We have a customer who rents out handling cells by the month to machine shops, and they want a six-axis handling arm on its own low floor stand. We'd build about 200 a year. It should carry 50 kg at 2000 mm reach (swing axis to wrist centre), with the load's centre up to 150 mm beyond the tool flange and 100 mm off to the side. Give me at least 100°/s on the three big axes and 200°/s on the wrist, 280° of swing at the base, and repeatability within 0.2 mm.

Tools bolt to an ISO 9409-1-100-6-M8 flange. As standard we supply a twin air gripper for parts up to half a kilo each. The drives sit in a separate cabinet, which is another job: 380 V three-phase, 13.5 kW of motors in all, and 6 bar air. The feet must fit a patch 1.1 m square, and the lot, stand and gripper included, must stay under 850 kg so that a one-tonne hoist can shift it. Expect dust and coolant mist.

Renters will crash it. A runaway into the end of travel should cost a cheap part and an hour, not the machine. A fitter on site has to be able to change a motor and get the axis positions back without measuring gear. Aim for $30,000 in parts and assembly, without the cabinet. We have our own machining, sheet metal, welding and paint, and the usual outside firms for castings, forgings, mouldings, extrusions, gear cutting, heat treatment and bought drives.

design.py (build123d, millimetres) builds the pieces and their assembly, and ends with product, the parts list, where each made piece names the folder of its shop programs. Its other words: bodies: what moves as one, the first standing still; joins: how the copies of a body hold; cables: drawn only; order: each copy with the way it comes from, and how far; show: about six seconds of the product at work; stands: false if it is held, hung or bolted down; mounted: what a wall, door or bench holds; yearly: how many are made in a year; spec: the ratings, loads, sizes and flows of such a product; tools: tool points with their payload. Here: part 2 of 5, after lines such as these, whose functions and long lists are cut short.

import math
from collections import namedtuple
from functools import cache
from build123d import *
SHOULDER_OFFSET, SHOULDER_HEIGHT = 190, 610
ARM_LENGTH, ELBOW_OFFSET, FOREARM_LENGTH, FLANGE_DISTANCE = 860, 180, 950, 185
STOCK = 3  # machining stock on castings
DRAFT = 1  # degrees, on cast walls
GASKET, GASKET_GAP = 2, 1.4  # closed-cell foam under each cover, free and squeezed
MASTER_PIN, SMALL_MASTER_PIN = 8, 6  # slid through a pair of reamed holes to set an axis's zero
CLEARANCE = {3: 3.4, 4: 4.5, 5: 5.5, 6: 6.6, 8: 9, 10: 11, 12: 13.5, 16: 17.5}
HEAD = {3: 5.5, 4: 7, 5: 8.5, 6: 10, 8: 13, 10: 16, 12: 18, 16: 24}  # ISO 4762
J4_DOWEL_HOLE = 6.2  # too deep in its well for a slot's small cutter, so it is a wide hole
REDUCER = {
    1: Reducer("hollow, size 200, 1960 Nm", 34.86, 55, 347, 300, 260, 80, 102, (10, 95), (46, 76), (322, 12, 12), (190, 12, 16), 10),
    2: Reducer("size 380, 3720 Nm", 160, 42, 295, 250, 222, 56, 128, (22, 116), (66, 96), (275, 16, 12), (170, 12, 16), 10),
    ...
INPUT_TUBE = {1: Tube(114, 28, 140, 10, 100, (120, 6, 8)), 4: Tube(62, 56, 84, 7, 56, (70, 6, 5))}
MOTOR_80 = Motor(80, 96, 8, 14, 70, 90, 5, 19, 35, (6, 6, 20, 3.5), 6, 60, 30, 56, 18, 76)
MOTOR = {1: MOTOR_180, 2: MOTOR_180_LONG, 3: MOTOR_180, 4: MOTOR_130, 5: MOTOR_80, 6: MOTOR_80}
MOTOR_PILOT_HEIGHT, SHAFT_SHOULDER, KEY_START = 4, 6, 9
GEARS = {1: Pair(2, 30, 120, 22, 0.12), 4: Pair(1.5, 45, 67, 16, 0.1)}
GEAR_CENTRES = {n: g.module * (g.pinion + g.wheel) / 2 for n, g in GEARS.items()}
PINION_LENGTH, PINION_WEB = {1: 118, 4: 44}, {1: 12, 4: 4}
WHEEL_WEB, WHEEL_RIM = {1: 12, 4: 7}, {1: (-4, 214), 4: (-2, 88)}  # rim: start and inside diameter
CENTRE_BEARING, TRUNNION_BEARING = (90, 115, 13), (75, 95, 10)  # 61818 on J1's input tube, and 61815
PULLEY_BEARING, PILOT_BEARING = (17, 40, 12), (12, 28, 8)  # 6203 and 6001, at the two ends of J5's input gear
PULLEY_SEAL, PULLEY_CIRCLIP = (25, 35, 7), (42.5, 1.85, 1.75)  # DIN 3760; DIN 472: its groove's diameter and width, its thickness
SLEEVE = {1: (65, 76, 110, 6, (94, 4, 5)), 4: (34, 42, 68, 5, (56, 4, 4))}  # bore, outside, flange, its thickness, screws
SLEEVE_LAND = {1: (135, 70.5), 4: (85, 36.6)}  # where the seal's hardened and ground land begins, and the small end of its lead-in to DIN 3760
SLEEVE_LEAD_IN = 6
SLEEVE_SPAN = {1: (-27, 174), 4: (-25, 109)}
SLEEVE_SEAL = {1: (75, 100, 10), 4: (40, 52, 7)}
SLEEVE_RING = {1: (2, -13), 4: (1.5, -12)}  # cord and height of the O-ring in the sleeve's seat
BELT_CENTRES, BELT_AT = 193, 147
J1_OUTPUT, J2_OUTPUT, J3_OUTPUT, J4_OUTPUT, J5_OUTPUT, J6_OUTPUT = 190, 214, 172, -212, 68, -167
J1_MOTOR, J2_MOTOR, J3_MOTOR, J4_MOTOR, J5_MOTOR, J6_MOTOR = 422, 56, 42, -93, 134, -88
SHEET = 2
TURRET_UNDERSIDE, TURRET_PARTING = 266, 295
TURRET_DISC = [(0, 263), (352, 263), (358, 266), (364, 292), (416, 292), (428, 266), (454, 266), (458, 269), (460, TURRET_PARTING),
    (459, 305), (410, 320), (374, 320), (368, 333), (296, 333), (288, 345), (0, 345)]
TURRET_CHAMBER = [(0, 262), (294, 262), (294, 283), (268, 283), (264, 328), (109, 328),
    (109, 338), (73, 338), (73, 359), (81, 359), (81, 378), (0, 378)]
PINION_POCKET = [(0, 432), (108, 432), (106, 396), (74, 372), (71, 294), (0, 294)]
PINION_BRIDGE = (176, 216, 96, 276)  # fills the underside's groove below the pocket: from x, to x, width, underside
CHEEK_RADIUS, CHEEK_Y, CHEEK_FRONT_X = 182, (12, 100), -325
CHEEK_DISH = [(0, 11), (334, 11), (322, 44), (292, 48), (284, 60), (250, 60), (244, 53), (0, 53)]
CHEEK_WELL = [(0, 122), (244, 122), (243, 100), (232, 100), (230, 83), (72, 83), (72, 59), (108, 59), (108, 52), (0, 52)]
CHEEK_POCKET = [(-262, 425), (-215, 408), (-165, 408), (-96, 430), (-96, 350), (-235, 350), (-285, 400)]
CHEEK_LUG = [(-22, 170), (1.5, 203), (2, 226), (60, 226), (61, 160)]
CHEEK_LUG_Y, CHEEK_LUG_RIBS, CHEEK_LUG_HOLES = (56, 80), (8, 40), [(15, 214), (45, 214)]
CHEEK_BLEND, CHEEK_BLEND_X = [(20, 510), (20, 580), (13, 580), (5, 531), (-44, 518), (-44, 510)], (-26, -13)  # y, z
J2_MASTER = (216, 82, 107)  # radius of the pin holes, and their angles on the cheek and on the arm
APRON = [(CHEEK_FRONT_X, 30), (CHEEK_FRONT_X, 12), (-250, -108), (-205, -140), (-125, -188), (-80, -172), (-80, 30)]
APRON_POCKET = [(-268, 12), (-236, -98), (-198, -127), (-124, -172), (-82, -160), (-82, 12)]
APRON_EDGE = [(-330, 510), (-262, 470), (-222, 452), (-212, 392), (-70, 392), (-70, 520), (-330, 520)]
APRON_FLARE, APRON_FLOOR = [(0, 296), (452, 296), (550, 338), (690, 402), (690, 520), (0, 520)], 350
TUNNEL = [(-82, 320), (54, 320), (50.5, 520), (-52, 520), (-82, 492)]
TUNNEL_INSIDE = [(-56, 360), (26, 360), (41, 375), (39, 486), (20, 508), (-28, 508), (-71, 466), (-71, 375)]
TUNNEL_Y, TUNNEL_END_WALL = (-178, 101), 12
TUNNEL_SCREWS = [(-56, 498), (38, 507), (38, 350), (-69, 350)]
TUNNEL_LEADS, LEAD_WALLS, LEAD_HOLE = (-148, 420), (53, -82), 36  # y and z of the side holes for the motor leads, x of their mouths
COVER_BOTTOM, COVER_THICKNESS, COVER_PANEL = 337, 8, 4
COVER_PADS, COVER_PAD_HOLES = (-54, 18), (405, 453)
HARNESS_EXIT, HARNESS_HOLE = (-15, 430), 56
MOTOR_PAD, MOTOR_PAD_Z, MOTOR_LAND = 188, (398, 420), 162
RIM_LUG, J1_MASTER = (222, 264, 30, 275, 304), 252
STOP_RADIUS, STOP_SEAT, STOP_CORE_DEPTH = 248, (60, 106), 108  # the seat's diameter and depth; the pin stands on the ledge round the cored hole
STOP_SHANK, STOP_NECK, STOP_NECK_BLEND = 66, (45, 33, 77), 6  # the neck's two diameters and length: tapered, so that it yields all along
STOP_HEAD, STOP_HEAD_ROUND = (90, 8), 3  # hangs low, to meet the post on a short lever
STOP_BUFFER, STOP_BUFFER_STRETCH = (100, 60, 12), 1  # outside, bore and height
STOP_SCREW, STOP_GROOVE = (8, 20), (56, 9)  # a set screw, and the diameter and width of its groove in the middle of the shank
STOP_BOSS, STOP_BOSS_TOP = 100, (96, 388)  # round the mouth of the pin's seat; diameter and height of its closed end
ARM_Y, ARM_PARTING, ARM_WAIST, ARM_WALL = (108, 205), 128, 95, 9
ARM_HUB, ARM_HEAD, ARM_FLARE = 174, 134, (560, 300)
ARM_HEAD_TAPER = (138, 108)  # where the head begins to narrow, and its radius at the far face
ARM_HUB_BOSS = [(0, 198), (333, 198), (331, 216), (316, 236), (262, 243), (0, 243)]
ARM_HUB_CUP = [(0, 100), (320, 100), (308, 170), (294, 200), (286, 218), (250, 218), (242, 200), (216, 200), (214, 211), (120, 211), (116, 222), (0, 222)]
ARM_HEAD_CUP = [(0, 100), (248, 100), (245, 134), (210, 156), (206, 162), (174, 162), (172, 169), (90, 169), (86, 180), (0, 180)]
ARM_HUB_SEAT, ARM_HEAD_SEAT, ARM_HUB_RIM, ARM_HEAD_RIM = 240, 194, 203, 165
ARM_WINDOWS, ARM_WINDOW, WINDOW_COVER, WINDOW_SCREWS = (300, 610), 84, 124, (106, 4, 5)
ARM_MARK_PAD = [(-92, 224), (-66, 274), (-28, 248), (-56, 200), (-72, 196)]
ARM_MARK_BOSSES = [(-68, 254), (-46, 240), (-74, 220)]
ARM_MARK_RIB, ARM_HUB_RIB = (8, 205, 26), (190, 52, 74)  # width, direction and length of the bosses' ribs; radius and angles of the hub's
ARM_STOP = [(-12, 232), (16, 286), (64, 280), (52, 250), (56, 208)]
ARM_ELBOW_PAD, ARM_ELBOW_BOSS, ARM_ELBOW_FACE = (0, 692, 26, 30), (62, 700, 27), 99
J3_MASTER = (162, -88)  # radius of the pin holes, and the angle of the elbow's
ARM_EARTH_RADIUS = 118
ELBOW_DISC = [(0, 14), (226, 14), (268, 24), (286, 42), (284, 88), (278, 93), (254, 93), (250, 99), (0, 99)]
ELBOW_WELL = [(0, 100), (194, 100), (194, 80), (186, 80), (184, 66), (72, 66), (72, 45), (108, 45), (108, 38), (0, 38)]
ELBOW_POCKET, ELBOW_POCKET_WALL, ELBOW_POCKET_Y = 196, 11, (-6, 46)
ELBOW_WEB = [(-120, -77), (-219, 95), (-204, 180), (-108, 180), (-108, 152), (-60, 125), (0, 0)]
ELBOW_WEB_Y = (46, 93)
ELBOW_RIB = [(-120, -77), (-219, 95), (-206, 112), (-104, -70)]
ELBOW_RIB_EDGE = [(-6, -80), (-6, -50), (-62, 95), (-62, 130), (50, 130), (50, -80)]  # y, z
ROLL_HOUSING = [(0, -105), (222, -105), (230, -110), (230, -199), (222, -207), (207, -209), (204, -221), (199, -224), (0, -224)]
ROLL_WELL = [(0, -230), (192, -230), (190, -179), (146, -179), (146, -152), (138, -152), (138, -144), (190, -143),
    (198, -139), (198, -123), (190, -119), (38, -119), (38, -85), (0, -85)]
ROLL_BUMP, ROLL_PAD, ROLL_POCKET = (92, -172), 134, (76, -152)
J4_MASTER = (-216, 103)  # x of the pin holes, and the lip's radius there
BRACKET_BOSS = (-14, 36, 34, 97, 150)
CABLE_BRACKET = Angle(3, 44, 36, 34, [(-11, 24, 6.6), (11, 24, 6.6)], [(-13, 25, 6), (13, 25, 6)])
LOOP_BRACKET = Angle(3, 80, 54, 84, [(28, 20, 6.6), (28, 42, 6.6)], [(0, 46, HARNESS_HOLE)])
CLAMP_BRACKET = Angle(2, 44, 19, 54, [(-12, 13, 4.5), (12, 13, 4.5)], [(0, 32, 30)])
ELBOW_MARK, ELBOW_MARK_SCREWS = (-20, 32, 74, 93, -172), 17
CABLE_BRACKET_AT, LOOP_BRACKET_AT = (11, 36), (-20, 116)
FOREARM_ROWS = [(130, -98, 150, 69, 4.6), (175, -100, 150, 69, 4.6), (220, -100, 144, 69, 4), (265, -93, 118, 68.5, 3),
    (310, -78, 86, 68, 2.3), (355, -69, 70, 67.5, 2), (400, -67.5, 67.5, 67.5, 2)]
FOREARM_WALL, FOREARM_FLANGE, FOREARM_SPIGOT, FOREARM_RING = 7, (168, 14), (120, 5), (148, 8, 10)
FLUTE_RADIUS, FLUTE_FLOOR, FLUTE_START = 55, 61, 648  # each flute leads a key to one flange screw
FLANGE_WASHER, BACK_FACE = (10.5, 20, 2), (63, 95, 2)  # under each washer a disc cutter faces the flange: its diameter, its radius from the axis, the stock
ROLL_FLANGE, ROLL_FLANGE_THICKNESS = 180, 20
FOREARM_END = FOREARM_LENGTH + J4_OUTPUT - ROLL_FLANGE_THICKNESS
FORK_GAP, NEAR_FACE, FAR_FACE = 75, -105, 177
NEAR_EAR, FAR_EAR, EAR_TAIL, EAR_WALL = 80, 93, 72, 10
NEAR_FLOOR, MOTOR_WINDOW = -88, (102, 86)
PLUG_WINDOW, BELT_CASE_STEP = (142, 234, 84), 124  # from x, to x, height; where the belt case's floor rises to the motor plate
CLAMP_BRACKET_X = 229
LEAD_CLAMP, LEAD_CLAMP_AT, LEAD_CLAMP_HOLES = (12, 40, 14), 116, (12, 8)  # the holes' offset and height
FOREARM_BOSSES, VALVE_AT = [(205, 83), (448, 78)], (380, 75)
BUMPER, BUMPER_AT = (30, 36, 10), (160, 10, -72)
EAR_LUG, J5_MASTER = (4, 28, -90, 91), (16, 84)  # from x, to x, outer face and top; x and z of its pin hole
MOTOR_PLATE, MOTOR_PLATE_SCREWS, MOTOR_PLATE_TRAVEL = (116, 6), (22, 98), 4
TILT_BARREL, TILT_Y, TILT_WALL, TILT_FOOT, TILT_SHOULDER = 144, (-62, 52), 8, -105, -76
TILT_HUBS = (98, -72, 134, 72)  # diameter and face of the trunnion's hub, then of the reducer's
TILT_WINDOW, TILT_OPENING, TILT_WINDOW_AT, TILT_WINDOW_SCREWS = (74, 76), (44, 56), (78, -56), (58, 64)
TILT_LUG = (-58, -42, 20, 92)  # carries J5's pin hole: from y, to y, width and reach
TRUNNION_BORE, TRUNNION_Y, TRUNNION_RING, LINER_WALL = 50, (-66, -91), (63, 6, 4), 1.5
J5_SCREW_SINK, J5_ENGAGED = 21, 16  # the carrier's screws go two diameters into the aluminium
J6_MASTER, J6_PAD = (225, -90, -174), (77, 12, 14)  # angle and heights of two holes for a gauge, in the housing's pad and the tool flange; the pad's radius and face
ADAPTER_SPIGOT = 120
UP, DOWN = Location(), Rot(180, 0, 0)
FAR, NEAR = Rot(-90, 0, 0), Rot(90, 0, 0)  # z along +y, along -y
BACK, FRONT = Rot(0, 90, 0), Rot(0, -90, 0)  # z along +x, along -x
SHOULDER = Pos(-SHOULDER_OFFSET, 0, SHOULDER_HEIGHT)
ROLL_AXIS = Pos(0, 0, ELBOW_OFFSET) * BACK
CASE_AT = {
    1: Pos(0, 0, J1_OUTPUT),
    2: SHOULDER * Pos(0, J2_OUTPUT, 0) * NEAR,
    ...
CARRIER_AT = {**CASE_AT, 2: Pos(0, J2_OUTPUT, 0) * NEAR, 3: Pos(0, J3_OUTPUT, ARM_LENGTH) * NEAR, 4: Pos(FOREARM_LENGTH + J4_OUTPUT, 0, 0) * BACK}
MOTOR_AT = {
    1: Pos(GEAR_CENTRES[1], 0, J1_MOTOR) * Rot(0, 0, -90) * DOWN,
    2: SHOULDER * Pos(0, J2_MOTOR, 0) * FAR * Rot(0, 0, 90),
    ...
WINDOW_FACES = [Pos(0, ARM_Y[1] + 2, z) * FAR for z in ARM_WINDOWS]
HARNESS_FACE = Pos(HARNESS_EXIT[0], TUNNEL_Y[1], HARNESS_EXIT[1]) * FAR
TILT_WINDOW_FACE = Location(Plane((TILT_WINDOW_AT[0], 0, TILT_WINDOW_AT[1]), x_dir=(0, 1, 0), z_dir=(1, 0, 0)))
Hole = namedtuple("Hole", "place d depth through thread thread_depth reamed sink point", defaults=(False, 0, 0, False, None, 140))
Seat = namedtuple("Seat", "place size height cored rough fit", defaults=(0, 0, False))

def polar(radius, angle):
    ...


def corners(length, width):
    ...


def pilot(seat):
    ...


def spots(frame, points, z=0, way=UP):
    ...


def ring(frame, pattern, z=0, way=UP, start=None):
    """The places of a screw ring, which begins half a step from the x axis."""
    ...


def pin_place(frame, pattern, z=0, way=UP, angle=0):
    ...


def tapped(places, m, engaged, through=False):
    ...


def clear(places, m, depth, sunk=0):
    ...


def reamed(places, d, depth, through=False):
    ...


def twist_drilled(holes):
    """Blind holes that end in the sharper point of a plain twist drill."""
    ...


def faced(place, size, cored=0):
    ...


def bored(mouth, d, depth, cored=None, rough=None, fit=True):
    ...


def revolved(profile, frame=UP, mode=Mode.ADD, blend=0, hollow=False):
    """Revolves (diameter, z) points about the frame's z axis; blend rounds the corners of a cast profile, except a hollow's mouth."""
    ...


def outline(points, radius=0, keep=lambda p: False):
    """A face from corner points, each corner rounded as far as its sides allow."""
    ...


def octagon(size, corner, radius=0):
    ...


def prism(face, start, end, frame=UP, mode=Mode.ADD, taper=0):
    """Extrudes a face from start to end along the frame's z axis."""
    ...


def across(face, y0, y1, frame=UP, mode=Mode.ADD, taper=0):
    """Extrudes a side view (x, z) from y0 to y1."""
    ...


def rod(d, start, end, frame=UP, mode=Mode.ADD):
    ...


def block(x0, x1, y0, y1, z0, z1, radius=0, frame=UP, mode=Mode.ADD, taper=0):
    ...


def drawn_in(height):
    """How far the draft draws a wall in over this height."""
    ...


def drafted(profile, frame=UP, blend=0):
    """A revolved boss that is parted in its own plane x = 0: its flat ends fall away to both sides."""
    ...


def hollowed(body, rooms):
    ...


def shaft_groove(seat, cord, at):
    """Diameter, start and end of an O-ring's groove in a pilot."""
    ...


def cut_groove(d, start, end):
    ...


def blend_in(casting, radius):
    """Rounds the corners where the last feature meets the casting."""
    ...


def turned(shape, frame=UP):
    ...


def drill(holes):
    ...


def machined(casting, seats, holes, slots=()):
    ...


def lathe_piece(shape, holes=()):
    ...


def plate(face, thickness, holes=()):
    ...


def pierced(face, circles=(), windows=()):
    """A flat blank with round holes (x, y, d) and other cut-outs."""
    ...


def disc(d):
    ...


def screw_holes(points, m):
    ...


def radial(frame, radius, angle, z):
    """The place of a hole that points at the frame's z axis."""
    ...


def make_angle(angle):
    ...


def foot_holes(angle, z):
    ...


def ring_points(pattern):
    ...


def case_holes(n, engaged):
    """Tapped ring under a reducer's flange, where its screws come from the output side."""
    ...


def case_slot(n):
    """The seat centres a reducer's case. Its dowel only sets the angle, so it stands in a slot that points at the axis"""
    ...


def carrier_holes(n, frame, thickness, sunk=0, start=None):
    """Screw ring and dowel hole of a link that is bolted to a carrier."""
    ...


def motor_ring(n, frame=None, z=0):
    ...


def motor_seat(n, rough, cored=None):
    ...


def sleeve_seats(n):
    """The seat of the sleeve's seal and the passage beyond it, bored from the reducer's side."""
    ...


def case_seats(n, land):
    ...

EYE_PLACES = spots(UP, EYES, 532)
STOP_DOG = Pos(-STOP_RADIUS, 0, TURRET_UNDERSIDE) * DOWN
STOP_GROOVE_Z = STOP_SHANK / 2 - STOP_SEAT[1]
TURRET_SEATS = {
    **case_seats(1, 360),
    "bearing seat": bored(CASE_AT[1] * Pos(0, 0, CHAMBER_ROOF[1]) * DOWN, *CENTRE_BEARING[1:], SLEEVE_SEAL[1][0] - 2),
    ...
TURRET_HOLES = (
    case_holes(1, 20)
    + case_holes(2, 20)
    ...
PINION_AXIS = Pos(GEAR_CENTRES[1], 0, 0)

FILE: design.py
@cache
def turret_body():  # the cheek meets the apron, and the junction box the disc, without a blend
    x, z = -SHOULDER_OFFSET, SHOULDER_HEIGHT
    with BuildPart() as apron:
        prism(outline(APRON, 14), 290, 515)
        across(outline([(CHEEK_FRONT_X, 290), (x + CHEEK_RADIUS - 4, 290), (x + CHEEK_RADIUS - 4, z), (x - 160, z - 70), (CHEEK_FRONT_X, z - 150)], 30),
            CHEEK_Y[0] + 1, CHEEK_Y[1] - 1)
        revolved(APRON_FLARE[:-2] + [(690, z + 1), (0, z + 1)], mode=Mode.INTERSECT)
        across(outline(APRON_EDGE, 10), -200, CHEEK_Y[0] + 1, mode=Mode.SUBTRACT)
        prism(outline(APRON_POCKET, 10), APRON_FLOOR, 520, mode=Mode.SUBTRACT)
        across(outline(CHEEK_POCKET, 12), 30, 110, mode=Mode.SUBTRACT, taper=-DRAFT)
    with BuildPart() as lug:
        across(outline(CHEEK_LUG, 3), CHEEK_LUG_Y[0] - 2, CHEEK_LUG_Y[1] + 2, SHOULDER)
        block(-40, 80, CHEEK_LUG_Y[0] - 1, CHEEK_LUG_Y[1] + 1, 156, 230, 0, SHOULDER, Mode.INTERSECT, DRAFT)
    with BuildPart() as casting:
        revolved(TURRET_DISC, blend=5)
        add(apron.part)
        blend_in(casting, 3)
        size, land = 2 * CHEEK_RADIUS, J2_OUTPUT - REDUCER[2].flange[1] + STOCK
        revolved([(0, CHEEK_Y[0]), (size - 10, CHEEK_Y[0]), (size, CHEEK_Y[0] + 8), (size + 2, CHEEK_Y[1]), (308, CHEEK_Y[1]), (304, land), (0, land)],
            SHOULDER * FAR, blend=5)
        add(lug.part)
        blend_in(casting, 5)
        for at in CHEEK_LUG_RIBS:
            rim = math.sqrt(CHEEK_RADIUS ** 2 - (at + 3) ** 2)
            with BuildPart():
                prism(outline([(24, rim - 2), (CHEEK_LUG_Y[0] + 2, rim - 2), (CHEEK_LUG_Y[0] + 2, 206)]), at - 4, at + 4, SHOULDER * Location(Plane.YZ))
                block(at - 3.5, at + 3.5, 0, CHEEK_LUG_Y[1], rim - 3, 210, 0, SHOULDER, Mode.INTERSECT, DRAFT)
        across(outline(TUNNEL, 5), TUNNEL_Y[0] - STOCK, TUNNEL_Y[1] - 2)
        revolved([(0, 310), (146, 310), (132, 350), (140, 380), (184, MOTOR_PAD_Z[0] + 4), (184, MOTOR_PAD_Z[1] - 2), (0, MOTOR_PAD_Z[1] - 2)], PINION_AXIS, blend=12)
        blend_in(casting, 5)
        prism(outline(CHEEK_BLEND, 40), *CHEEK_BLEND_X, Location(Plane.YZ))
        revolved([(0, -6), (WINDOW_COVER + 4, -6), (WINDOW_COVER + 2, STOCK), (0, STOCK)], HARNESS_FACE)
        block(46, 130, -50, 50, 330, MOTOR_PAD_Z[0] + 2, 6)
        prism(octagon(MOTOR_PAD, 14, 6), *MOTOR_PAD_Z, PINION_AXIS, taper=2 * DRAFT)
        block(46, 70, 16 - MOTOR_PAD / 2, MOTOR_PAD / 2 - 16, MOTOR_PAD_Z[0], MOTOR_PAD_Z[1], taper=2 * DRAFT)
        prism(outline(corners(MOTOR_LAND - 2, MOTOR_LAND - 2), 4), MOTOR_PAD_Z[1] - 1, J1_MOTOR + STOCK, PINION_AXIS, taper=2 * DRAFT)
        for place in EYE_PLACES:
            revolved([(0, -14), (30, -14), (26, 0), (0, 0)], place)
            blend_in(casting, 5)
        x0, x1, width, z0, z1 = RIM_LUG
        for end in (z0, z1):
            block(x0, x1, -width / 2, width / 2, TURRET_PARTING, end, 4, taper=DRAFT)
        x0, x1, width, z0 = PINION_BRIDGE
        block(x0, x1, -width / 2, width / 2, TURRET_DISC[3][1] + 2, z0, 4, taper=2 * DRAFT)
        revolved([(0, TURRET_UNDERSIDE), (STOP_BOSS - 2, TURRET_UNDERSIDE), (STOP_BOSS, TURRET_PARTING), STOP_BOSS_TOP, (0, STOP_BOSS_TOP[1])],
            Pos(-STOP_RADIUS, 0, 0))
    return casting.part


@cache
def turret_rooms():
    """J1's gear chamber, the stop pin's hole, the pinion's pocket, the junction box with its window and lead holes, and the two sides of the cheek."""
    with BuildPart() as chamber:
        revolved(TURRET_CHAMBER)
    with BuildPart() as stop:
        rod(STOP_SEAT[0] - 2 * STOCK, -STOP_CORE_DEPTH, 0, STOP_DOG)
    with BuildPart() as pocket:
        revolved(PINION_POCKET, PINION_AXIS, blend=5)
    with BuildPart() as tunnel:
        across(outline(TUNNEL_INSIDE, 8), TUNNEL_Y[0] - 5, TUNNEL_Y[1] - TUNNEL_END_WALL)
        rod(ARM_WINDOW, -TUNNEL_END_WALL - 1, STOCK + 1, HARNESS_FACE)
        rod(LEAD_HOLE, LEAD_WALLS[1] - 2, LEAD_WALLS[0] + 2, Pos(0, *TUNNEL_LEADS) * BACK)
    with BuildPart() as dish:
        revolved(CHEEK_DISH, SHOULDER * FAR, blend=5, hollow=True)
    with BuildPart() as well:
        revolved(CHEEK_WELL, SHOULDER * FAR)
    return {"chamber": chamber.part, "stop": stop.part, "pinion": pocket.part, "tunnel": tunnel.part, "dish": dish.part, "well": well.part}


@cache
def turret_casting():
    return hollowed(turret_body(), turret_rooms())


def make_turret():
    return machined(turret_casting(), TURRET_SEATS, TURRET_HOLES, [case_slot(1), case_slot(2)])


COVER_OUTLINE = [(x, max(z, COVER_BOTTOM)) for x, z in TUNNEL]
COVER_PANEL_OUTLINE = [(-68, 364), (32, 364), (32, 480), (18, 494), (-38, 494), (-44, 480), (-68, 472)]
COVER_TOP = COVER_THICKNESS + 2 * COVER_PANEL
COVER_PAD_POINTS = [(x, z) for x in COVER_PADS for z in COVER_PAD_HOLES]
COVER_SEATS = {"joint face": faced(Pos(-15, 428) * DOWN, (140, 190))}
COVER_HOLES = (
    clear(spots(UP, TUNNEL_SCREWS, COVER_THICKNESS), 8, COVER_THICKNESS)
    + tapped(spots(UP, COVER_PAD_POINTS, COVER_TOP), 6, 8)
)


@cache
def turret_cover_casting():
    with BuildPart() as casting:
        prism(outline(COVER_OUTLINE, 5), -STOCK, COVER_THICKNESS, taper=2)
        prism(outline(COVER_PANEL_OUTLINE, 5), COVER_THICKNESS, COVER_THICKNESS + COVER_PANEL, taper=10)
        for x in COVER_PADS:
            prism(Pos(x, sum(COVER_PAD_HOLES) / 2) * outline(corners(20, 70), 9), COVER_THICKNESS + COVER_PANEL, COVER_TOP, taper=10)
    return casting.part


def make_turret_cover():
    return machined(turret_cover_casting(), COVER_SEATS, COVER_HOLES)


def turret_gasket_blank():
    return pierced(outline(COVER_OUTLINE, 5), screw_holes(TUNNEL_SCREWS, 8), [outline(TUNNEL_INSIDE, 8)])


def make_turret_gasket():
    return plate(turret_gasket_blank(), GASKET)


STOP_NECK_Z = (STOP_SHANK - STOP_SEAT[1], STOP_SHANK - STOP_SEAT[1] + STOP_NECK[2])
STOP_HEAD_Z, STOP_JOURNAL = STOP_NECK_Z[1] + STOP_BUFFER[2], STOP_BUFFER[1] + STOP_BUFFER_STRETCH


def make_stop_pin():  # of normalised bar and left soft, so that it bends and does not break
    (root, tip), (head, thickness) = STOP_NECK_Z, STOP_HEAD
    with BuildPart() as pin:
        revolved([(0, root), (STOP_NECK[0], root), (STOP_NECK[1], tip), (0, tip)])
        for d, start, end in ((pilot(STOP_SEAT[0]), -STOP_SEAT[1], root), (STOP_JOURNAL, tip, STOP_HEAD_Z + 1)):
            turned((start, [(d, end)], [(0, end)]))
        fillet([e for e in pin.edges().filter_by(GeomType.CIRCLE) if round(2 * e.radius) in STOP_NECK[:2]], STOP_NECK_BLEND)
        revolved([(0, 0), (head, 0), (head, thickness), (0, thickness)], Pos(0, 0, STOP_HEAD_Z), blend=STOP_HEAD_ROUND)
        cut_groove(STOP_GROOVE[0], STOP_GROOVE_Z - STOP_GROOVE[1] / 2, STOP_GROOVE_Z + STOP_GROOVE[1] / 2)
    return pin.part


# ================================================================ lower arm
def arm_side(inset=0):
    """Side view: the hub and the head, joined by a waist through tangent arcs."""
    waist, ends = ARM_WAIST - inset, []
    for radius, flare, z, way in ((ARM_HUB, ARM_FLARE[0], 0, 1), (ARM_HEAD, ARM_FLARE[1], ARM_LENGTH, -1)):
        run = math.sqrt((radius + flare) ** 2 - (ARM_WAIST + flare) ** 2)
        share = (radius - inset) / (radius + flare)
        ends.append(((ARM_WAIST + flare) * share, z + way * run * share, z + way * run, z - way * (radius - inset), way))
    with BuildSketch() as side:
        with BuildLine():
            for x, z, straight, tip, way in ends:
                ThreePointArc((-x, z), (0, tip), (x, z))
                for hand in (-1, 1):
                    TangentArc((hand * waist, straight), (hand * x, z), tangent=(0, -way))
            for hand in (-1, 1):
                Line((hand * waist, ends[0][2]), (hand * waist, ends[1][2]))
        make_face()
    return side.sketch.face()


ARM_HEAD_AT = Pos(0, 0, ARM_LENGTH)
ARM_CUPS = {"hub": (ARM_HUB_CUP, FAR), "head": (ARM_HEAD_CUP, ARM_HEAD_AT * FAR)}
ARM_GREASE = [Pos(0, ARM_HUB_SEAT, 0) * FAR, ARM_HEAD_AT * Pos(0, ARM_HEAD_SEAT, 0) * FAR]
ARM_EARTH = Pos(0, ARM_HUB_SEAT, ARM_EARTH_RADIUS) * FAR * Rot(0, 0, 180)

ARM_SEATS = {
    "J2 carrier rim": faced(Pos(0, ARM_HUB_RIM, 0) * NEAR, 250, 200),
    "J2 carrier seat": bored(Pos(0, ARM_HUB_RIM, 0) * NEAR, REDUCER[2].carrier, J2_OUTPUT - ARM_HUB_RIM, 110),
    "J3 carrier rim": faced(ARM_HEAD_AT * Pos(0, ARM_HEAD_RIM, 0) * NEAR, 200, 160),
    "J3 carrier seat": bored(ARM_HEAD_AT * Pos(0, ARM_HEAD_RIM, 0) * NEAR, REDUCER[3].carrier, J3_OUTPUT - ARM_HEAD_RIM, 80),
    "J2 screw land": faced(ARM_GREASE[0], 288),
    "J3 screw land": faced(ARM_GREASE[1], 168),
    **{f"window {k}": faced(p, WINDOW_COVER + 6, ARM_WINDOW - 10) for k, p in enumerate(WINDOW_FACES, 1)},
}
ARM_HOLES = (
    carrier_holes(2, CARRIER_AT[2], ARM_HUB_SEAT - J2_OUTPUT)
    + carrier_holes(3, CARRIER_AT[3], ARM_HEAD_SEAT - J3_OUTPUT)
    + tapped(ARM_GREASE, 10, 19, True)
    + tapped([ARM_EARTH], 6, 9)
    + tapped([p for face in WINDOW_FACES for p in ring(face, WINDOW_SCREWS)], 5, ARM_WALL + 2, True)
    + tapped(spots(Pos(0, 84, 0) * NEAR, ARM_MARK_BOSSES), 6, 9)
    + tapped(spots(Pos(0, 86, 0) * NEAR, [(8, 240)]), 10, 14)
    + tapped(spots(Pos(0, ARM_ELBOW_FACE, 0) * NEAR, [ARM_ELBOW_BOSS[:2]]), 8, 9)
    + reamed(spots(Pos(0, 90, 0) * NEAR, [polar(*J2_MASTER[::2])]), MASTER_PIN, 12)
    + reamed(spots(Pos(0, ARM_ELBOW_FACE, 0) * NEAR, [(0, ARM_LENGTH - J3_MASTER[0])]), MASTER_PIN, 12)
)


def arm_room():
    """The box girder's inside, which is cored through the two cable windows."""
    near, far = ARM_Y
    with BuildPart() as room:
        across(arm_side(ARM_WALL + 1), near + ARM_WALL, far - ARM_WALL)
        rod(2 * ARM_HUB - 6, 0, 300, FAR, Mode.SUBTRACT)
        rod(2 * ARM_HEAD, 0, 300, ARM_HEAD_AT * FAR, Mode.SUBTRACT)
        fillet(room.edges().group_by(Axis.Y)[0] + room.edges().group_by(Axis.Y)[-1], 6)
        for face in WINDOW_FACES:
            rod(ARM_WINDOW, -20, STOCK, face)
    return room.part


def arm_cup(end):
    """The hollow that takes a reducer."""
    with BuildPart() as cup:
        revolved(*ARM_CUPS[end], blend=2)
    return cup.part


@cache
def arm_body():
    near, far = ARM_Y
    begin, radius = ARM_HEAD_TAPER
    with BuildPart() as taper:
        across(Pos(0, ARM_LENGTH) * outline(corners(320, 400)), begin, far + 1)
        for y, r in ((begin - 1, ARM_HEAD + 1), (far + 2, radius)):
            with BuildSketch(Plane.XZ.offset(-y)), Locations((0, ARM_LENGTH - 150)):
                SlotCenterToCenter(300, 2 * r, rotation=90)
        loft(ruled=True, mode=Mode.SUBTRACT)
    with BuildPart() as casting:
        for end in ARM_Y:
            across(arm_side(), ARM_PARTING, end, taper=1)
        fillet(casting.edges().group_by(Axis.Y)[-1], 14)
        fillet(casting.edges().group_by(Axis.Y)[0], 8)
        add(taper.part, mode=Mode.SUBTRACT)
        revolved(ARM_HUB_BOSS, FAR, blend=6)
        blend_in(casting, 8)
        for face in WINDOW_FACES:
            revolved([(0, -4), (WINDOW_COVER + 4, -4), (WINDOW_COVER, STOCK), (0, STOCK)], face)
        across(outline(ARM_MARK_PAD, 5), near + 2, 90, taper=4)
        blend_in(casting, 5)
        for x, z in ARM_MARK_BOSSES:
            revolved([(0, 84), (14.5, 84), (17.5, near + 2), (0, near + 2)], Pos(x, 0, z) * FAR)
        width, angle, length = ARM_MARK_RIB
        for x, z in ARM_MARK_BOSSES[:2]:
            across(Pos(x, z) * Rot(0, 0, angle) * Pos(length / 2, 0) * outline(corners(length, width), 3), near + 2, 86, taper=2)
        radius, start, end = ARM_HUB_RIB
        with BuildSketch(mode=Mode.PRIVATE) as rib:
            SlotArc(Edge.make_circle(radius, start_angle=start, end_angle=end), 12)
        across(rib.sketch.face(), near + 1, near - 4, taper=20)
        across(outline(ARM_STOP, 5), near + 2, 86, taper=4)
        blend_in(casting, 8)
        x, z, width, length = ARM_ELBOW_PAD
        across(Pos(x, z) * outline(corners(width, length), 3), near + 2, ARM_ELBOW_FACE, taper=4)
        blend_in(casting, 5)
        x, z, d = ARM_ELBOW_BOSS
        revolved([(0, ARM_ELBOW_FACE), (d, ARM_ELBOW_FACE), (d + 3, near + 2), (0, near + 2)], Pos(x, 0, z) * FAR)
        blend_in(casting, 5)
        revolved([(0, ARM_HEAD_SEAT + STOCK), (168, ARM_HEAD_SEAT + STOCK), (176, far + 1), (0, far + 1)], ARM_HEAD_AT * FAR, Mode.SUBTRACT)
    return casting.part


@cache
def arm_casting():
    with BuildPart() as casting:
        add(arm_body())
        add(arm_room(), mode=Mode.SUBTRACT)
        add([arm_cup(end) for end in ARM_CUPS], mode=Mode.SUBTRACT)
    return casting.part


def make_lower_arm():
    return machined(arm_casting(), ARM_SEATS, ARM_HOLES)


def window_blank(hole):
    return pierced(disc(WINDOW_COVER), screw_holes(ring_points(WINDOW_SCREWS), 5) + [(0, 0, hole)])


def make_window_cover():
    return plate(window_blank(HARNESS_HOLE), SHEET)


def make_window_gasket():
    return plate(window_blank(ARM_WINDOW), GASKET)


# ================================================================ elbow
ROLL_PINION = Pos(0, -GEAR_CENTRES[4], ELBOW_OFFSET) * BACK
ELBOW_GREASE = [
    Pos(-126, -GEAR_CENTRES[4], ELBOW_OFFSET) * Rot(-14, 0, 0) * Pos(0, -ROLL_BUMP[0] / 2 - 2, 0) * NEAR,
    Pos(-132, 0, ELBOW_OFFSET) * Rot(-45, 0, 0) * Pos(0, 0, 119),  # J4's outlet
    Rot(0, -22.5, 0) * Pos(0, 73, 148) * Rot(-DRAFT, 0, 0),  # J3's outlet
]
GREASE_BOSS_FEET = (31, 48, 24)  # each is as steep as the mould allows
CABLE_BRACKET_PLACE = Pos(*CABLE_BRACKET_AT, BRACKET_BOSS[4])
LOOP_BRACKET_PLACE = Pos(*LOOP_BRACKET_AT, BRACKET_BOSS[4]) * Rot(0, 0, -90)
BRACKET_PLACES = [place * p for place, angle in ((CABLE_BRACKET_PLACE, CABLE_BRACKET), (LOOP_BRACKET_PLACE, LOOP_BRACKET)) for p in foot_holes(angle, 0)]
ELBOW_MARK_FACE = Pos(0, ELBOW_MARK[2], 0) * NEAR * Pos(*polar(*J3_MASTER))
ELBOW_MARK_POINTS = [(-ELBOW_MARK_SCREWS, 0), (ELBOW_MARK_SCREWS, 0)]
ELBOW_SEATS = {
    "J3 motor land": faced(MOTOR_AT[3] * DOWN, (MOTOR_LAND + 2, MOTOR_LAND + 2)),
    "J3 motor seat": motor_seat(3, 108, 72),
    **case_seats(3, 258),
    **case_seats(4, 188),
    **sleeve_seats(4),
    "J4 motor land": faced(MOTOR_AT[4] * DOWN, 179, ROLL_POCKET[0]),
    "J4 motor seat": motor_seat(4, ROLL_POCKET[0]),
    "bracket land": faced(Pos(sum(BRACKET_BOSS[:2]) / 2, sum(BRACKET_BOSS[2:4]) / 2, BRACKET_BOSS[4]), (62, 76)),
}
ELBOW_HOLES = (
    case_holes(3, 16)
    + case_holes(4, 12)
    + reamed([case_slot(4).place], J4_DOWEL_HOLE, case_slot(4).depth)
    + tapped(motor_ring(3), 12, 15)
    + tapped(motor_ring(4), 8, 12)
    + tapped(ELBOW_GREASE[:1], 10, 12, True)
    + [Hole(p, 8.5, depth, False, 10, 12) for p, depth in zip(ELBOW_GREASE[1:], (22, 57))]
    + tapped(BRACKET_PLACES, 6, 9)
    + reamed([ELBOW_MARK_FACE], MASTER_PIN, ELBOW_MARK[3] - ELBOW_MARK[2], True)
    + tapped(spots(ELBOW_MARK_FACE, ELBOW_MARK_POINTS), 4, 8)
    + reamed([radial(ROLL_AXIS, J4_MASTER[1], 180, J4_MASTER[0])], SMALL_MASTER_PIN, 8, True)
)


@cache
def elbow_body():  # the web and its ribs meet the housings without a blend
    outer, web = ELBOW_POCKET + 2 * ELBOW_POCKET_WALL, ELBOW_WEB_Y[0]
    with BuildPart() as ribs:
        for rib in (ELBOW_RIB, [(-123, -60), (-106, -60), (-106, 120), (-123, 120)]):
            across(outline(rib, 3), web + 2, -70, taper=DRAFT)
        prism(outline([(-z, y) for y, z in ELBOW_RIB_EDGE]), -230, -90, BACK, Mode.INTERSECT)
    with BuildPart() as pad:
        prism(octagon(ROLL_PAD + 4, 13, 4), -116, J4_MOTOR + STOCK, ROLL_PINION)
        across(Pos(-74, ELBOW_OFFSET) * outline(corners(80, ROLL_PAD + 3)), -ROLL_PAD / 2 + 50, -GEAR_CENTRES[4] - ROLL_PAD / 2, mode=Mode.INTERSECT, taper=DRAFT)
    with BuildPart() as casting:
        revolved(ELBOW_DISC, FAR, blend=6)
        across(octagon(outer, 27, 8), ELBOW_POCKET_Y[0] - 1, 30)
        blend_in(casting, 5)
        x0, x1, y0, y1, top = BRACKET_BOSS
        across(outline([(x0, 112), (x1, 112), (x1, top + STOCK), (x0, top + STOCK)], 2), y0, y1, taper=DRAFT)
        x0, x1, y0, y1, bottom = ELBOW_MARK
        across(outline([(x0, bottom), (x1, bottom), (x1, -130), (x0, -130)], 3), y0, y1 - 0.5, taper=DRAFT)
        across(outline(ELBOW_WEB, 6), web, ELBOW_WEB_Y[1] - 1, taper=DRAFT)
        add(ribs.part)
        drafted(ROLL_HOUSING[::-1], ROLL_AXIS * Rot(0, 0, 90), 5)
        block(-198, -110, 0, web + 1, ELBOW_OFFSET - 114.5, 80)
        d, end = ROLL_BUMP
        revolved([(0, end - 6), (d - 2, end), (d, -109), (0, -109)], ROLL_PINION, blend=11)
        blend_in(casting, 8)
        add(pad.part)
        for place, foot in zip(ELBOW_GREASE, GREASE_BOSS_FEET):
            revolved([(0, -10), (foot, -10), (22, 0), (0, 0)], place)
        across(outline([(52, 122), (74, 142), (84, 108)], 3), 40, 62)
        across(octagon(ELBOW_POCKET, 16, 8), -20, ELBOW_POCKET_Y[1], mode=Mode.SUBTRACT)
        across(outline(corners(MOTOR_LAND, MOTOR_LAND), 4), J3_MOTOR - STOCK, ELBOW_POCKET_Y[1] + 1)
    return casting.part


@cache
def elbow_rooms():
    """The wells of the two reducers, and the pocket of J4's pinion."""
    with BuildPart() as elbow_well:
        revolved(ELBOW_WELL, FAR)
    with BuildPart() as roll_well:
        revolved(ROLL_WELL, ROLL_AXIS)
    with BuildPart() as pocket:
        rod(*ROLL_POCKET, -85, ROLL_PINION)
    return {"elbow_well": elbow_well.part, "roll_well": roll_well.part, "pinion": pocket.part}


@cache
def elbow_casting():
    return hollowed(elbow_body(), elbow_rooms())


def make_elbow_housing():
    return machined(elbow_casting(), ELBOW_SEATS, ELBOW_HOLES, [case_slot(3)])


def make_cable_bracket():
    """The wrist's cables are tied to it before they enter the roll axis."""
    return make_angle(CABLE_BRACKET)


def make_loop_bracket():  # holds the elbow's end of the J3 loop
    return make_angle(LOOP_BRACKET)


# ================================================================ forearm
def ear(front, inset=0):
    """Side view of a fork ear: a round about the bend axis, drawn out to the motor's axis."""
    with BuildSketch() as side:
        Circle(front - inset)
        with Locations((BELT_CENTRES / 2 + 10, 0)):
            SlotCenterToCenter(BELT_CENTRES - 20, 2 * (EAR_TAIL - inset))
        fillet([v for v in side.vertices() if 0 < v.X < front and abs(math.hypot(v.X, v.Y) - front + inset) < 0.01], 150 + inset)
    return side.sketch.face()


def ear_screws(front):
    edge = EAR_WALL / 2
    ends = [(edge - front, 0), (BELT_CENTRES + EAR_TAIL - edge, 0)]
    sides = [(x, side * (EAR_TAIL - edge)) for x in (68 if front == NEAR_EAR else 130, BELT_CENTRES) for side in (-1, 1)]
    return ends + sides + ([] if front == NEAR_EAR else [(0, front - edge), (0, edge - front)])


def forearm_loft(wall=0):
    """The fork's root flowing into the tube; with a wall, the room inside."""
    last = FOREARM_ROWS[-1]
    rows = FOREARM_ROWS + [(x, *last[1:]) for x in range(last[0] + 45, FOREARM_END, 50)] + [(FOREARM_END - 6, *last[1:])]
    sections = []
    for k, (x, near, far, half, fullness) in enumerate(rows):
        if wall and x > FLUTE_START - 60:
            near, far, half = wall - FLUTE_FLOOR, FLUTE_FLOOR - wall, FLUTE_FLOOR - wall
        elif wall:
            x, half = x + (k == 0) * 10, half - wall
            near = max(near + wall + 2, NEAR_FLOOR + 9) if x < 300 else near + wall
            far = min(far - wall - (x < 340) * 3, J5_MOTOR - 12)
        bulge = lambda v: math.copysign(abs(v) ** (2 / fullness), v)
        turns = [polar(1, 15 * i + 7.5) for i in range(24)]
        points = [Vector(x, (near + far) / 2 + (far - near) / 2 * bulge(c), half * bulge(s)) for c, s in turns]
        sections.append(Wire(Edge.make_spline(points, periodic=True, parameters=list(range(25)))))
    return Solid.make_loft(sections)


NEAR_SIDE, FAR_SIDE = Pos(0, NEAR_FACE, 0) * NEAR, Pos(0, FAR_FACE, 0) * FAR
FOREARM_BUTT = Pos(FOREARM_END, 0, 0) * BACK
VALVE_PLACE = Pos(VALVE_AT[0], 0, VALVE_AT[1])
VALVE_SCREWS = [(-24, 0), (-8, 0)]
J5_SHOULDER = CASE_AT[5] * Pos(0, 0, REDUCER[5].flange[0])
EAR_FLOOR = Pos(0, NEAR_FLOOR, 0) * NEAR
CLAMP_BRACKET_PLACE = Location(Plane((CLAMP_BRACKET_X, NEAR_FLOOR - CLAMP_BRACKET.thickness, 0), x_dir=(0, 0, 1), z_dir=(0, 1, 0)))
CLAMP_BRACKET_SCREWS = [CLAMP_BRACKET_PLACE * p * DOWN for p in foot_holes(CLAMP_BRACKET, CLAMP_BRACKET.thickness)]
LEAD_CLAMP_PLACE, BUMPER_PLACE, BOSS_SCREW = EAR_FLOOR * Pos(LEAD_CLAMP_AT, 0), Pos(BUMPER_AT) * DOWN, Pos(FOREARM_BOSSES[0][0], 0, FOREARM_BOSSES[0][1])
BACK_FACES = ring(FOREARM_BUTT, (2 * BACK_FACE[1], FOREARM_RING[1]), -FOREARM_FLANGE[1], DOWN)
FOREARM_SEATS = {
    "cable cover face": faced(NEAR_SIDE * Pos(BELT_CENTRES / 2 - 4, 0), (BELT_CENTRES + 160, 2 * NEAR_EAR + 4)),
    "bearing seat": bored(EAR_FLOOR, TRUNNION_BEARING[1], -FORK_GAP - NEAR_FLOOR + 1),
    "belt cover face": faced(FAR_SIDE * Pos(BELT_CENTRES / 2 - 10, 0), (BELT_CENTRES + 172, 2 * FAR_EAR + 4)),
    "J5 reducer land": faced(J5_SHOULDER, 162, 120),
    "J5 reducer seat": bored(J5_SHOULDER, REDUCER[5].pilot, J5_OUTPUT + REDUCER[5].flange[0] - FORK_GAP + 1),
    "motor plate land": faced(MOTOR_AT[5], MOTOR_PLATE[0] + MOTOR_PLATE_TRAVEL + 2, 80),
    "butt": faced(FOREARM_BUTT, FOREARM_FLANGE[0] + 6, 100),
    "spigot seat": bored(FOREARM_BUTT, FOREARM_SPIGOT[0], FOREARM_SPIGOT[1] + 3, 108),
}
FOREARM_HOLES = (
    tapped(spots(NEAR_SIDE, ear_screws(NEAR_EAR)), 4, 8)
    + tapped(spots(FAR_SIDE, ear_screws(FAR_EAR)), 4, 8)
    + tapped(ring(J5_SHOULDER, REDUCER[5].case_ring), 6, 15)
    + reamed(pin_place(J5_SHOULDER, REDUCER[5].case_ring), REDUCER[5].dowel, REDUCER[5].dowel + 3)
    + tapped(spots(MOTOR_AT[5], corners(*MOTOR_PLATE_SCREWS)), 5, 10)
    + clear(ring(FOREARM_BUTT, FOREARM_RING), FOREARM_RING[2], FOREARM_FLANGE[1])
    + reamed(pin_place(FOREARM_BUTT, FOREARM_RING), 6, 9)
    + tapped(spots(VALVE_PLACE, VALVE_SCREWS), 4, 7)
    + tapped(CLAMP_BRACKET_SCREWS, 4, 10, True)
    + tapped([LEAD_CLAMP_PLACE], 4, 7)
    + tapped([BOSS_SCREW], 5, 8)
    + tapped([BUMPER_PLACE], 5, 12, True)
    + reamed(spots(Pos(0, EAR_LUG[2], 0) * NEAR, [J5_MASTER]), SMALL_MASTER_PIN, -FORK_GAP - EAR_LUG[2], True)
)


@cache
def forearm_body():
    flange, thickness = FOREARM_FLANGE[0], FOREARM_FLANGE[1] + BACK_FACE[2]
    with BuildPart() as casting:
        add(forearm_loft())
        with BuildPart(mode=Mode.PRIVATE) as flute:
            with BuildSketch():
                with BuildLine():
                    tip = CenterArc((FLUTE_START, 0), FLUTE_RADIUS, 90, 90)
                    Polyline(tip @ 1, (FOREARM_END, 0), (FOREARM_END, FLUTE_RADIUS), tip @ 0)
                make_face()
            revolve(axis=Axis.X)
        for k in range(FOREARM_RING[1]):
            add(Rot(360 * (k + 0.5) / FOREARM_RING[1], 0, 0) * Pos(0, -FLUTE_FLOOR - FLUTE_RADIUS, 0) * flute.part, mode=Mode.SUBTRACT)
        across(ear(NEAR_EAR), NEAR_FACE - STOCK, -FORK_GAP)
        blend_in(casting, 5)
        across(ear(FAR_EAR), FORK_GAP, FAR_FACE + STOCK)
        blend_in(casting, 3)
        revolved([(0, -thickness), (flange, -thickness), (flange, STOCK), (0, STOCK)], FOREARM_BUTT, blend=1.5)
        blend_in(casting, 3)
        prism(outline(corners(76, 30), 5), 0, -14, VALVE_PLACE, taper=-5)
        blend_in(casting, 5)
        for x, top in FOREARM_BOSSES:
            revolved([(0, 62), (36, 62), (22, top), (0, top)], Pos(x, 0, 0), blend=2)
            blend_in(casting, 8)
        prism(outline(corners(BUMPER[0] + 2, BUMPER[1] + 2), 4), 0, -8, BUMPER_PLACE, taper=-5)
        x0, x1, face, top = EAR_LUG
        across(outline([(x0 - 6, 70), (x1 + 6, 66), (x1, top), (x0, top)], 5), face, -FORK_GAP)
    return casting.part


@cache
def forearm_casting():
    x0, x1, height = PLUG_WINDOW
    with BuildPart() as belt_case:
        across(ear(FAR_EAR, EAR_WALL), J5_SHOULDER.position.Y + STOCK, FAR_FACE + 5)
        block(BELT_CASE_STEP, 300, 0, J5_MOTOR + STOCK, -FAR_EAR, FAR_EAR, mode=Mode.SUBTRACT)
    with BuildPart() as casting:
        add(forearm_body())
        add(forearm_loft(FOREARM_WALL), mode=Mode.SUBTRACT)
        rod(FOREARM_SPIGOT[0] - 2 * STOCK, -9, 5, FOREARM_BUTT, Mode.SUBTRACT)
        across(ear(NEAR_EAR, EAR_WALL), NEAR_FACE - 5, NEAR_FLOOR, mode=Mode.SUBTRACT)
        across(Pos((x0 + x1) / 2, 0) * outline(corners(x1 - x0, height), 12), NEAR_FLOOR - 1, -60, mode=Mode.SUBTRACT)
        rod(TRUNNION_BEARING[1] - 2 * STOCK, NEAR_FLOOR - 1, -FORK_GAP + 1, FAR, Mode.SUBTRACT)
        add(belt_case.part, mode=Mode.SUBTRACT)
        rod(REDUCER[5].pilot - 2 * STOCK, FORK_GAP - 1, J5_MOTOR, FAR, Mode.SUBTRACT)
        prism(Pos(5, 0) * outline(corners(*MOTOR_WINDOW), 12), -50, 5, MOTOR_AT[5], Mode.SUBTRACT)
    return casting.part


def make_forearm():
    back_faces = {f"back face {k}": Seat(place, BACK_FACE[0], 3 * BACK_FACE[2]) for k, place in enumerate(BACK_FACES, 1)}
    return machined(forearm_casting(), FOREARM_SEATS | back_faces, FOREARM_HOLES)


def ear_cover_blank(front):
    return pierced(ear(front), screw_holes(ear_screws(front), 4))


def ear_gasket_blank(front):
    return pierced(ear_cover_blank(front), windows=[ear(front, EAR_WALL)])


def make_cable_cover():
    return plate(ear_cover_blank(NEAR_EAR), SHEET)


def make_cable_gasket():
    return plate(ear_gasket_blank(NEAR_EAR), GASKET)


def make_belt_cover():
    return plate(ear_cover_blank(FAR_EAR), SHEET)


def make_belt_gasket():
    return plate(ear_gasket_blank(FAR_EAR), GASKET)


def make_clamp_bracket():  # holds the wrist's cables at the far end of their twist
    return make_angle(CLAMP_BRACKET)


MOTOR_PLATE_HOLES = tapped(ring(UP, (MOTOR_80.pcd, 4), MOTOR_PLATE[1]), MOTOR_80.m, MOTOR_PLATE[1], True)


def motor_plate_blank():
    slots = [Pos(x, y) * outline(corners(CLEARANCE[5] + MOTOR_PLATE_TRAVEL + 1, CLEARANCE[5] + 0.5), 3) for x, y in corners(*MOTOR_PLATE_SCREWS)]
    return pierced(disc(MOTOR_PLATE[0]), [(0, 0, MOTOR_80.pilot + 0.3)], slots)


def make_motor_plate():  # its slots tension the belt
    return plate(motor_plate_blank(), MOTOR_PLATE[1], MOTOR_PLATE_HOLES)


# ================================================================ tilting housing
TILT_FOOT_FACE = Pos(0, 0, TILT_FOOT) * DOWN
TILT_NEAR_FACE, TILT_FAR_FACE = Pos(0, TILT_HUBS[1], 0) * NEAR, Pos(0, TILT_HUBS[3], 0) * FAR
TILT_SEATS = {
    "foot": faced(TILT_FOOT_FACE, REDUCER[6].outside + 6, 100),
    "adapter seat": bored(TILT_FOOT_FACE, ADAPTER_SPIGOT, J6_MOTOR - TILT_FOOT + 1, 100),
    "trunnion hub": faced(TILT_NEAR_FACE, TILT_HUBS[0] + 6, 40),
    "trunnion seat": bored(TILT_NEAR_FACE, TRUNNION_BEARING[0], TRUNNION_Y[0] - TILT_HUBS[1], TRUNNION_BORE, TRUNNION_BORE),
    "carrier rim": faced(TILT_FAR_FACE, TILT_HUBS[2] + 4),
    "carrier seat": bored(TILT_FAR_FACE, REDUCER[5].carrier, TILT_HUBS[3] - J5_OUTPUT, 0, 30),
    "pilot bearing seat": bored(CARRIER_AT[5], PILOT_BEARING[1], PILOT_BEARING[2] + 2, 0),
    "cover face": faced(TILT_WINDOW_FACE, (TILT_WINDOW[0] + 4, TILT_WINDOW[1] + 4)),
}
TILT_HOLES = (
    tapped(ring(CASE_AT[6], REDUCER[6].case_ring, TILT_FOOT - J6_OUTPUT, DOWN), 6, 15)
    + tapped(ring(Pos(0, TRUNNION_Y[0], 0) * NEAR, TRUNNION_RING), 4, 12, True)
    + tapped(ring(CARRIER_AT[5], REDUCER[5].carrier_ring), 8, J5_ENGAGED)
    + reamed(pin_place(CARRIER_AT[5], REDUCER[5].carrier_ring), REDUCER[5].dowel, REDUCER[5].dowel + 2)
    + tapped(spots(TILT_WINDOW_FACE, corners(*TILT_WINDOW_SCREWS)), 4, 7)
    + reamed(spots(Pos(0, TILT_LUG[0], 0) * NEAR, [(-J5_MASTER[1], J5_MASTER[0])]), SMALL_MASTER_PIN, TILT_LUG[1] - TILT_LUG[0], True)
    + twist_drilled(reamed([radial(UP, J6_PAD[0], *J6_MASTER[:2])], SMALL_MASTER_PIN, 8))
)


@cache
def tilt_body():
    near, far = TILT_Y
    foot, (y0, y1, width, reach) = REDUCER[6].outside, TILT_LUG
    with BuildPart() as neck:
        rod(foot - 3, TILT_SHOULDER - 4, 0)
        prism(outline([(-foot, near + 1 + drawn_in(foot)), (0, near + 1), (foot, near + 1 + drawn_in(foot)), (foot, foot), (-foot, foot)]), -100, 1, mode=Mode.INTERSECT)
        block(-foot, foot, far - 2, foot, -20, 1, mode=Mode.SUBTRACT)
    with BuildPart() as casting:
        drafted([(0, near), (TILT_BARREL, near), (TILT_BARREL, far), (0, far)], FAR, 8)
        drafted([(0, TILT_FOOT - STOCK), (foot, TILT_FOOT - STOCK), (foot - 1, TILT_SHOULDER), (100, TILT_SHOULDER + 10), (0, TILT_SHOULDER + 10)], blend=1.5)
        add(neck.part)
        drafted([(0, TILT_HUBS[1] - STOCK), (TILT_HUBS[0], TILT_HUBS[1] - STOCK), (TILT_HUBS[0] + 2, near + 4), (0, near + 4)], FAR)
        drafted([(0, far - 10), (TILT_HUBS[2], far - 10), (TILT_HUBS[2], TILT_HUBS[3] + STOCK), (0, TILT_HUBS[3] + STOCK)], FAR)
        prism(outline(corners(*TILT_WINDOW), 5), STOCK, -40, TILT_WINDOW_FACE, taper=-DRAFT)
        block(J5_MASTER[0] - width / 2, J5_MASTER[0] + width / 2, y0, y1, 50, reach, 3, FRONT, taper=DRAFT)
        prism(outline(corners(*J6_PAD[1:])), 0, -8, radial(UP, J6_PAD[0], *J6_MASTER[:2]), taper=-50)
    return casting.part


@cache
def tilt_rooms():
    """The J6 motor's room, with its openings at the foot, the window and the trunnion."""
    near, far = TILT_Y[0] + TILT_WALL, MOTOR_80.frame / 2 + 2
    with BuildPart() as room:
        revolved([(0, near), (TILT_BARREL - 2 * TILT_WALL, near), (TILT_BARREL - 2 * TILT_WALL, far), (0, far)], FAR, blend=4)
        block(-46, 46, near + 0.5, far - 0.2, J6_MOTOR - 4, -20, 9)
        rod(ADAPTER_SPIGOT - 2 * STOCK, TILT_FOOT - 5, J6_MOTOR - 2)
        prism(outline(corners(*TILT_OPENING), 6), -40, STOCK + 1, TILT_WINDOW_FACE)
        rod(TRUNNION_BORE, TILT_HUBS[1] - 5, near + 4, FAR)
    return {"room": room.part}


@cache
def tilt_casting():
    return hollowed(tilt_body(), tilt_rooms())


def make_tilting_housing():
    return machined(tilt_casting(), TILT_SEATS, TILT_HOLES)


def wrist_cover_blank():
    return pierced(outline(corners(TILT_WINDOW[0] - 5, TILT_WINDOW[1] - 2), 3), screw_holes(corners(*TILT_WINDOW_SCREWS), 4))


def make_wrist_cover():
    return plate(wrist_cover_blank(), SHEET)


def wrist_gasket_blank():
    return pierced(wrist_cover_blank(), windows=[outline(corners(*TILT_OPENING), 6)])

def make_wrist_gasket():
    return plate(wrist_gasket_blank(), GASKET)


# ================================================================ turned pieces and gears
# A turned shape is (start, outside rows, inside rows); a row is (diameter, z where it ends).
def sleeve_shape(n):
    bore, outside, flange, thickness, _ = SLEEVE[n]
    (start, end), (begin, small), land = SLEEVE_SPAN[n], SLEEVE_LAND[n], SLEEVE_SEAL[n][0]
    return start - thickness, [(flange, start), (pilot(outside), begin), (land, end - SLEEVE_LEAD_IN), (land, end, small)], [(bore, end)]


def sleeve_holes(n):
    _, _, _, thickness, screws = SLEEVE[n]
    return clear(ring(UP, screws, SLEEVE_SPAN[n][0] - thickness, DOWN), screws[2], thickness)


def sleeve_groove(n):
    return shaft_groove(SLEEVE[n][1], *SLEEVE_RING[n])


def make_cable_sleeve(n):  # keeps the harness out of the grease
    with BuildPart() as piece:
        turned(sleeve_shape(n))
        cut_groove(*sleeve_groove(n))
        drill(sleeve_holes(n))
    return piece.part


def gear_outline(pair, teeth):
    """Involute teeth at 20 degrees, the first centred on the x axis."""
    m, pressure = pair.module, math.radians(20)
    pitch = m * teeth / 2
    base, root, tip = pitch * math.cos(pressure), pitch - 1.25 * m, pitch + m
    involute = lambda a: math.tan(a) - a
    half = lambda r: math.degrees((math.pi * m - pair.backlash) / 4 / pitch + involute(pressure) - involute(math.acos(min(1, base / r))))
    low, edges = max(base, root), []
    for k in range(teeth):
        at = lambda r, hand, k=k: polar(r, 360 * k / teeth + hand * half(r))
        for hand in (-1, 1):
            edges.append(Edge.make_three_point_arc(at(low, hand), at((low + tip) / 2, hand), at(tip, hand)))
            if low > root:
                edges.append(Edge.make_line(at(root, hand), at(low, hand)))
        edges += [Edge.make_line(at(tip, -1), at(tip, 1)), Edge.make_line(at(root, 1), at(root, -1, k + 1))]
    return Face(Wire(edges))


def geared(shape, holes, pair, teeth, span):
    with BuildPart() as piece:
        turned(shape)
        with BuildSketch() as gaps:
            Circle(pair.module * (teeth / 2 + 3))
            add(gear_outline(pair, teeth), mode=Mode.SUBTRACT)
        prism(gaps.sketch, span[0] - 1, span[1] + 1, mode=Mode.SUBTRACT)
        if holes:
            drill(holes)
    return piece.part


def tube_flange_top(n):
    return REDUCER[n].length + 1 + INPUT_TUBE[n].thickness


def wheel_span(n):
    start = tube_flange_top(n) + WHEEL_RIM[n][0]
    return start, start + GEARS[n].width


def wheel_shape(n):
    (start, end), web, rim = wheel_span(n), tube_flange_top(n), WHEEL_RIM[n][1]
    return start, [(GEARS[n].module * (GEARS[n].wheel + 2) + 0.04, end)], [(rim, web), (INPUT_TUBE[n].spigot, web + WHEEL_WEB[n]), (rim, end)]


def wheel_screws(n):
    return ring(UP, INPUT_TUBE[n].ring, tube_flange_top(n) + WHEEL_WEB[n])


def wheel_holes(n):
    return clear(wheel_screws(n), INPUT_TUBE[n].ring[2], WHEEL_WEB[n])


# Wheels and pinions are cut in tempered 42CrMo4 and then gas-nitrided to 600 HV: with no quench, the flanks keep the hob's DIN 7 form.
def make_centre_wheel(n):
    return geared(wheel_shape(n), wheel_holes(n), GEARS[n], GEARS[n].wheel, wheel_span(n))


def pinion_span(n):
    end = SHAFT_SHOULDER + PINION_LENGTH[n]
    return end - GEARS[n].width - 4, end


def keyway(motor):
    """Width, reach from the axis and end of the keyway in a hub."""
    width, height, length, depth = motor.key
    return width, motor.shaft / 2 + height - depth + 0.3, KEY_START + length + 1


def keyway_relief(motor):
    """Diameter, start and end of the groove in which the keyway runs out."""
    _, reach, end = keyway(motor)
    return 2 * math.ceil(reach + 0.3), end, end + 4


def hub_bore(motor, web, end):
    """Inside rows of a hub on a motor's shaft: the bore, and a web for the end screw."""
    floor = motor.shaft_length + 1
    rows = [(motor.shaft, floor), (CLEARANCE[motor.end_thread], floor + web)]
    return rows + ([(HEAD[motor.end_thread] + 4, end)] if end > floor + web else [])


def pinion_shape(n):
    pair, (start, end) = GEARS[n], pinion_span(n)
    return SHAFT_SHOULDER, [(round(pair.module * (pair.pinion - 3)), start), (pair.module * (pair.pinion + 2) + 0.04, end)], hub_bore(MOTOR[n], PINION_WEB[n], end)


def keyed(hub, motor):
    width, reach, end = keyway(motor)
    with BuildPart() as piece:
        add(hub)
        rod(*keyway_relief(motor), mode=Mode.SUBTRACT)
        block(0, reach, -width / 2, width / 2, 0, end + 1, mode=Mode.SUBTRACT)
    return piece.part


def make_pinion(n):
    return keyed(geared(pinion_shape(n), [], GEARS[n], GEARS[n].pinion, pinion_span(n)), MOTOR[n])


ROLL_FACE = -ROLL_FLANGE_THICKNESS - FOREARM_SPIGOT[1]
ROLL_FLANGE_SHAPE = (ROLL_FACE, [(pilot(FOREARM_SPIGOT[0]), -ROLL_FLANGE_THICKNESS), (ROLL_FLANGE, 5)], [(SLEEVE[4][1], 0), (REDUCER[4].carrier, 5)])
ROLL_FLANGE_HOLES = (
    carrier_holes(4, UP, -ROLL_FACE, 9)
    + tapped(ring(UP, FOREARM_RING, 5), FOREARM_RING[2], ROLL_FLANGE_THICKNESS + 5, True)
    + reamed(pin_place(UP, FOREARM_RING, -ROLL_FLANGE_THICKNESS, DOWN), 6, 9)
    + tapped(ring(UP, SLEEVE[4][4], ROLL_FACE, DOWN), 4, 7)
    + twist_drilled(reamed([radial(UP, ROLL_FLANGE / 2, 180, J4_MASTER[0] - J4_OUTPUT)], SMALL_MASTER_PIN, 10))
)


def make_roll_flange():
    return lathe_piece(ROLL_FLANGE_SHAPE, ROLL_FLANGE_HOLES)


CAP_FLANGE, CAP_SEAL = REDUCER[5].flange[1] + 11, REDUCER[5].length + 2
CAP_BEARING = CAP_SEAL + PULLEY_SEAL[2] + 2
CAP_CIRCLIP = CAP_BEARING + PULLEY_BEARING[2]
CAP_END = CAP_CIRCLIP + 5
CAP_SHAPE = (
    REDUCER[5].flange[1],
    [(REDUCER[5].outside, CAP_FLANGE), (134, CAP_BEARING), (50, CAP_END)],
    [(REDUCER[5].pilot, REDUCER[5].case[1] + 1), (REDUCER[5].carrier + 3, CAP_SEAL), (PULLEY_SEAL[1], CAP_SEAL + PULLEY_SEAL[2]),
        (31, CAP_BEARING), (PULLEY_BEARING[1], CAP_END)],
)
CAP_GROOVE = (PULLEY_CIRCLIP[0], CAP_CIRCLIP, CAP_CIRCLIP + PULLEY_CIRCLIP[1])
CAP_GREASE = spots(UP, [(0, -55), (0, 55)], CAP_BEARING)
CAP_SCREWS = clear(ring(UP, REDUCER[5].case_ring, CAP_FLANGE), 6, 11)
CAP_HOLES = CAP_SCREWS + tapped(CAP_GREASE, 10, CAP_BEARING - CAP_SEAL, True)


def make_bend_cap():  # closes the J5 reducer; carries its input seal, and the bearing that lies in the belt's plane
    with BuildPart() as piece:
        turned(CAP_SHAPE)
        rod(*CAP_GROOVE, mode=Mode.SUBTRACT)
        drill(CAP_HOLES)
    return piece.part
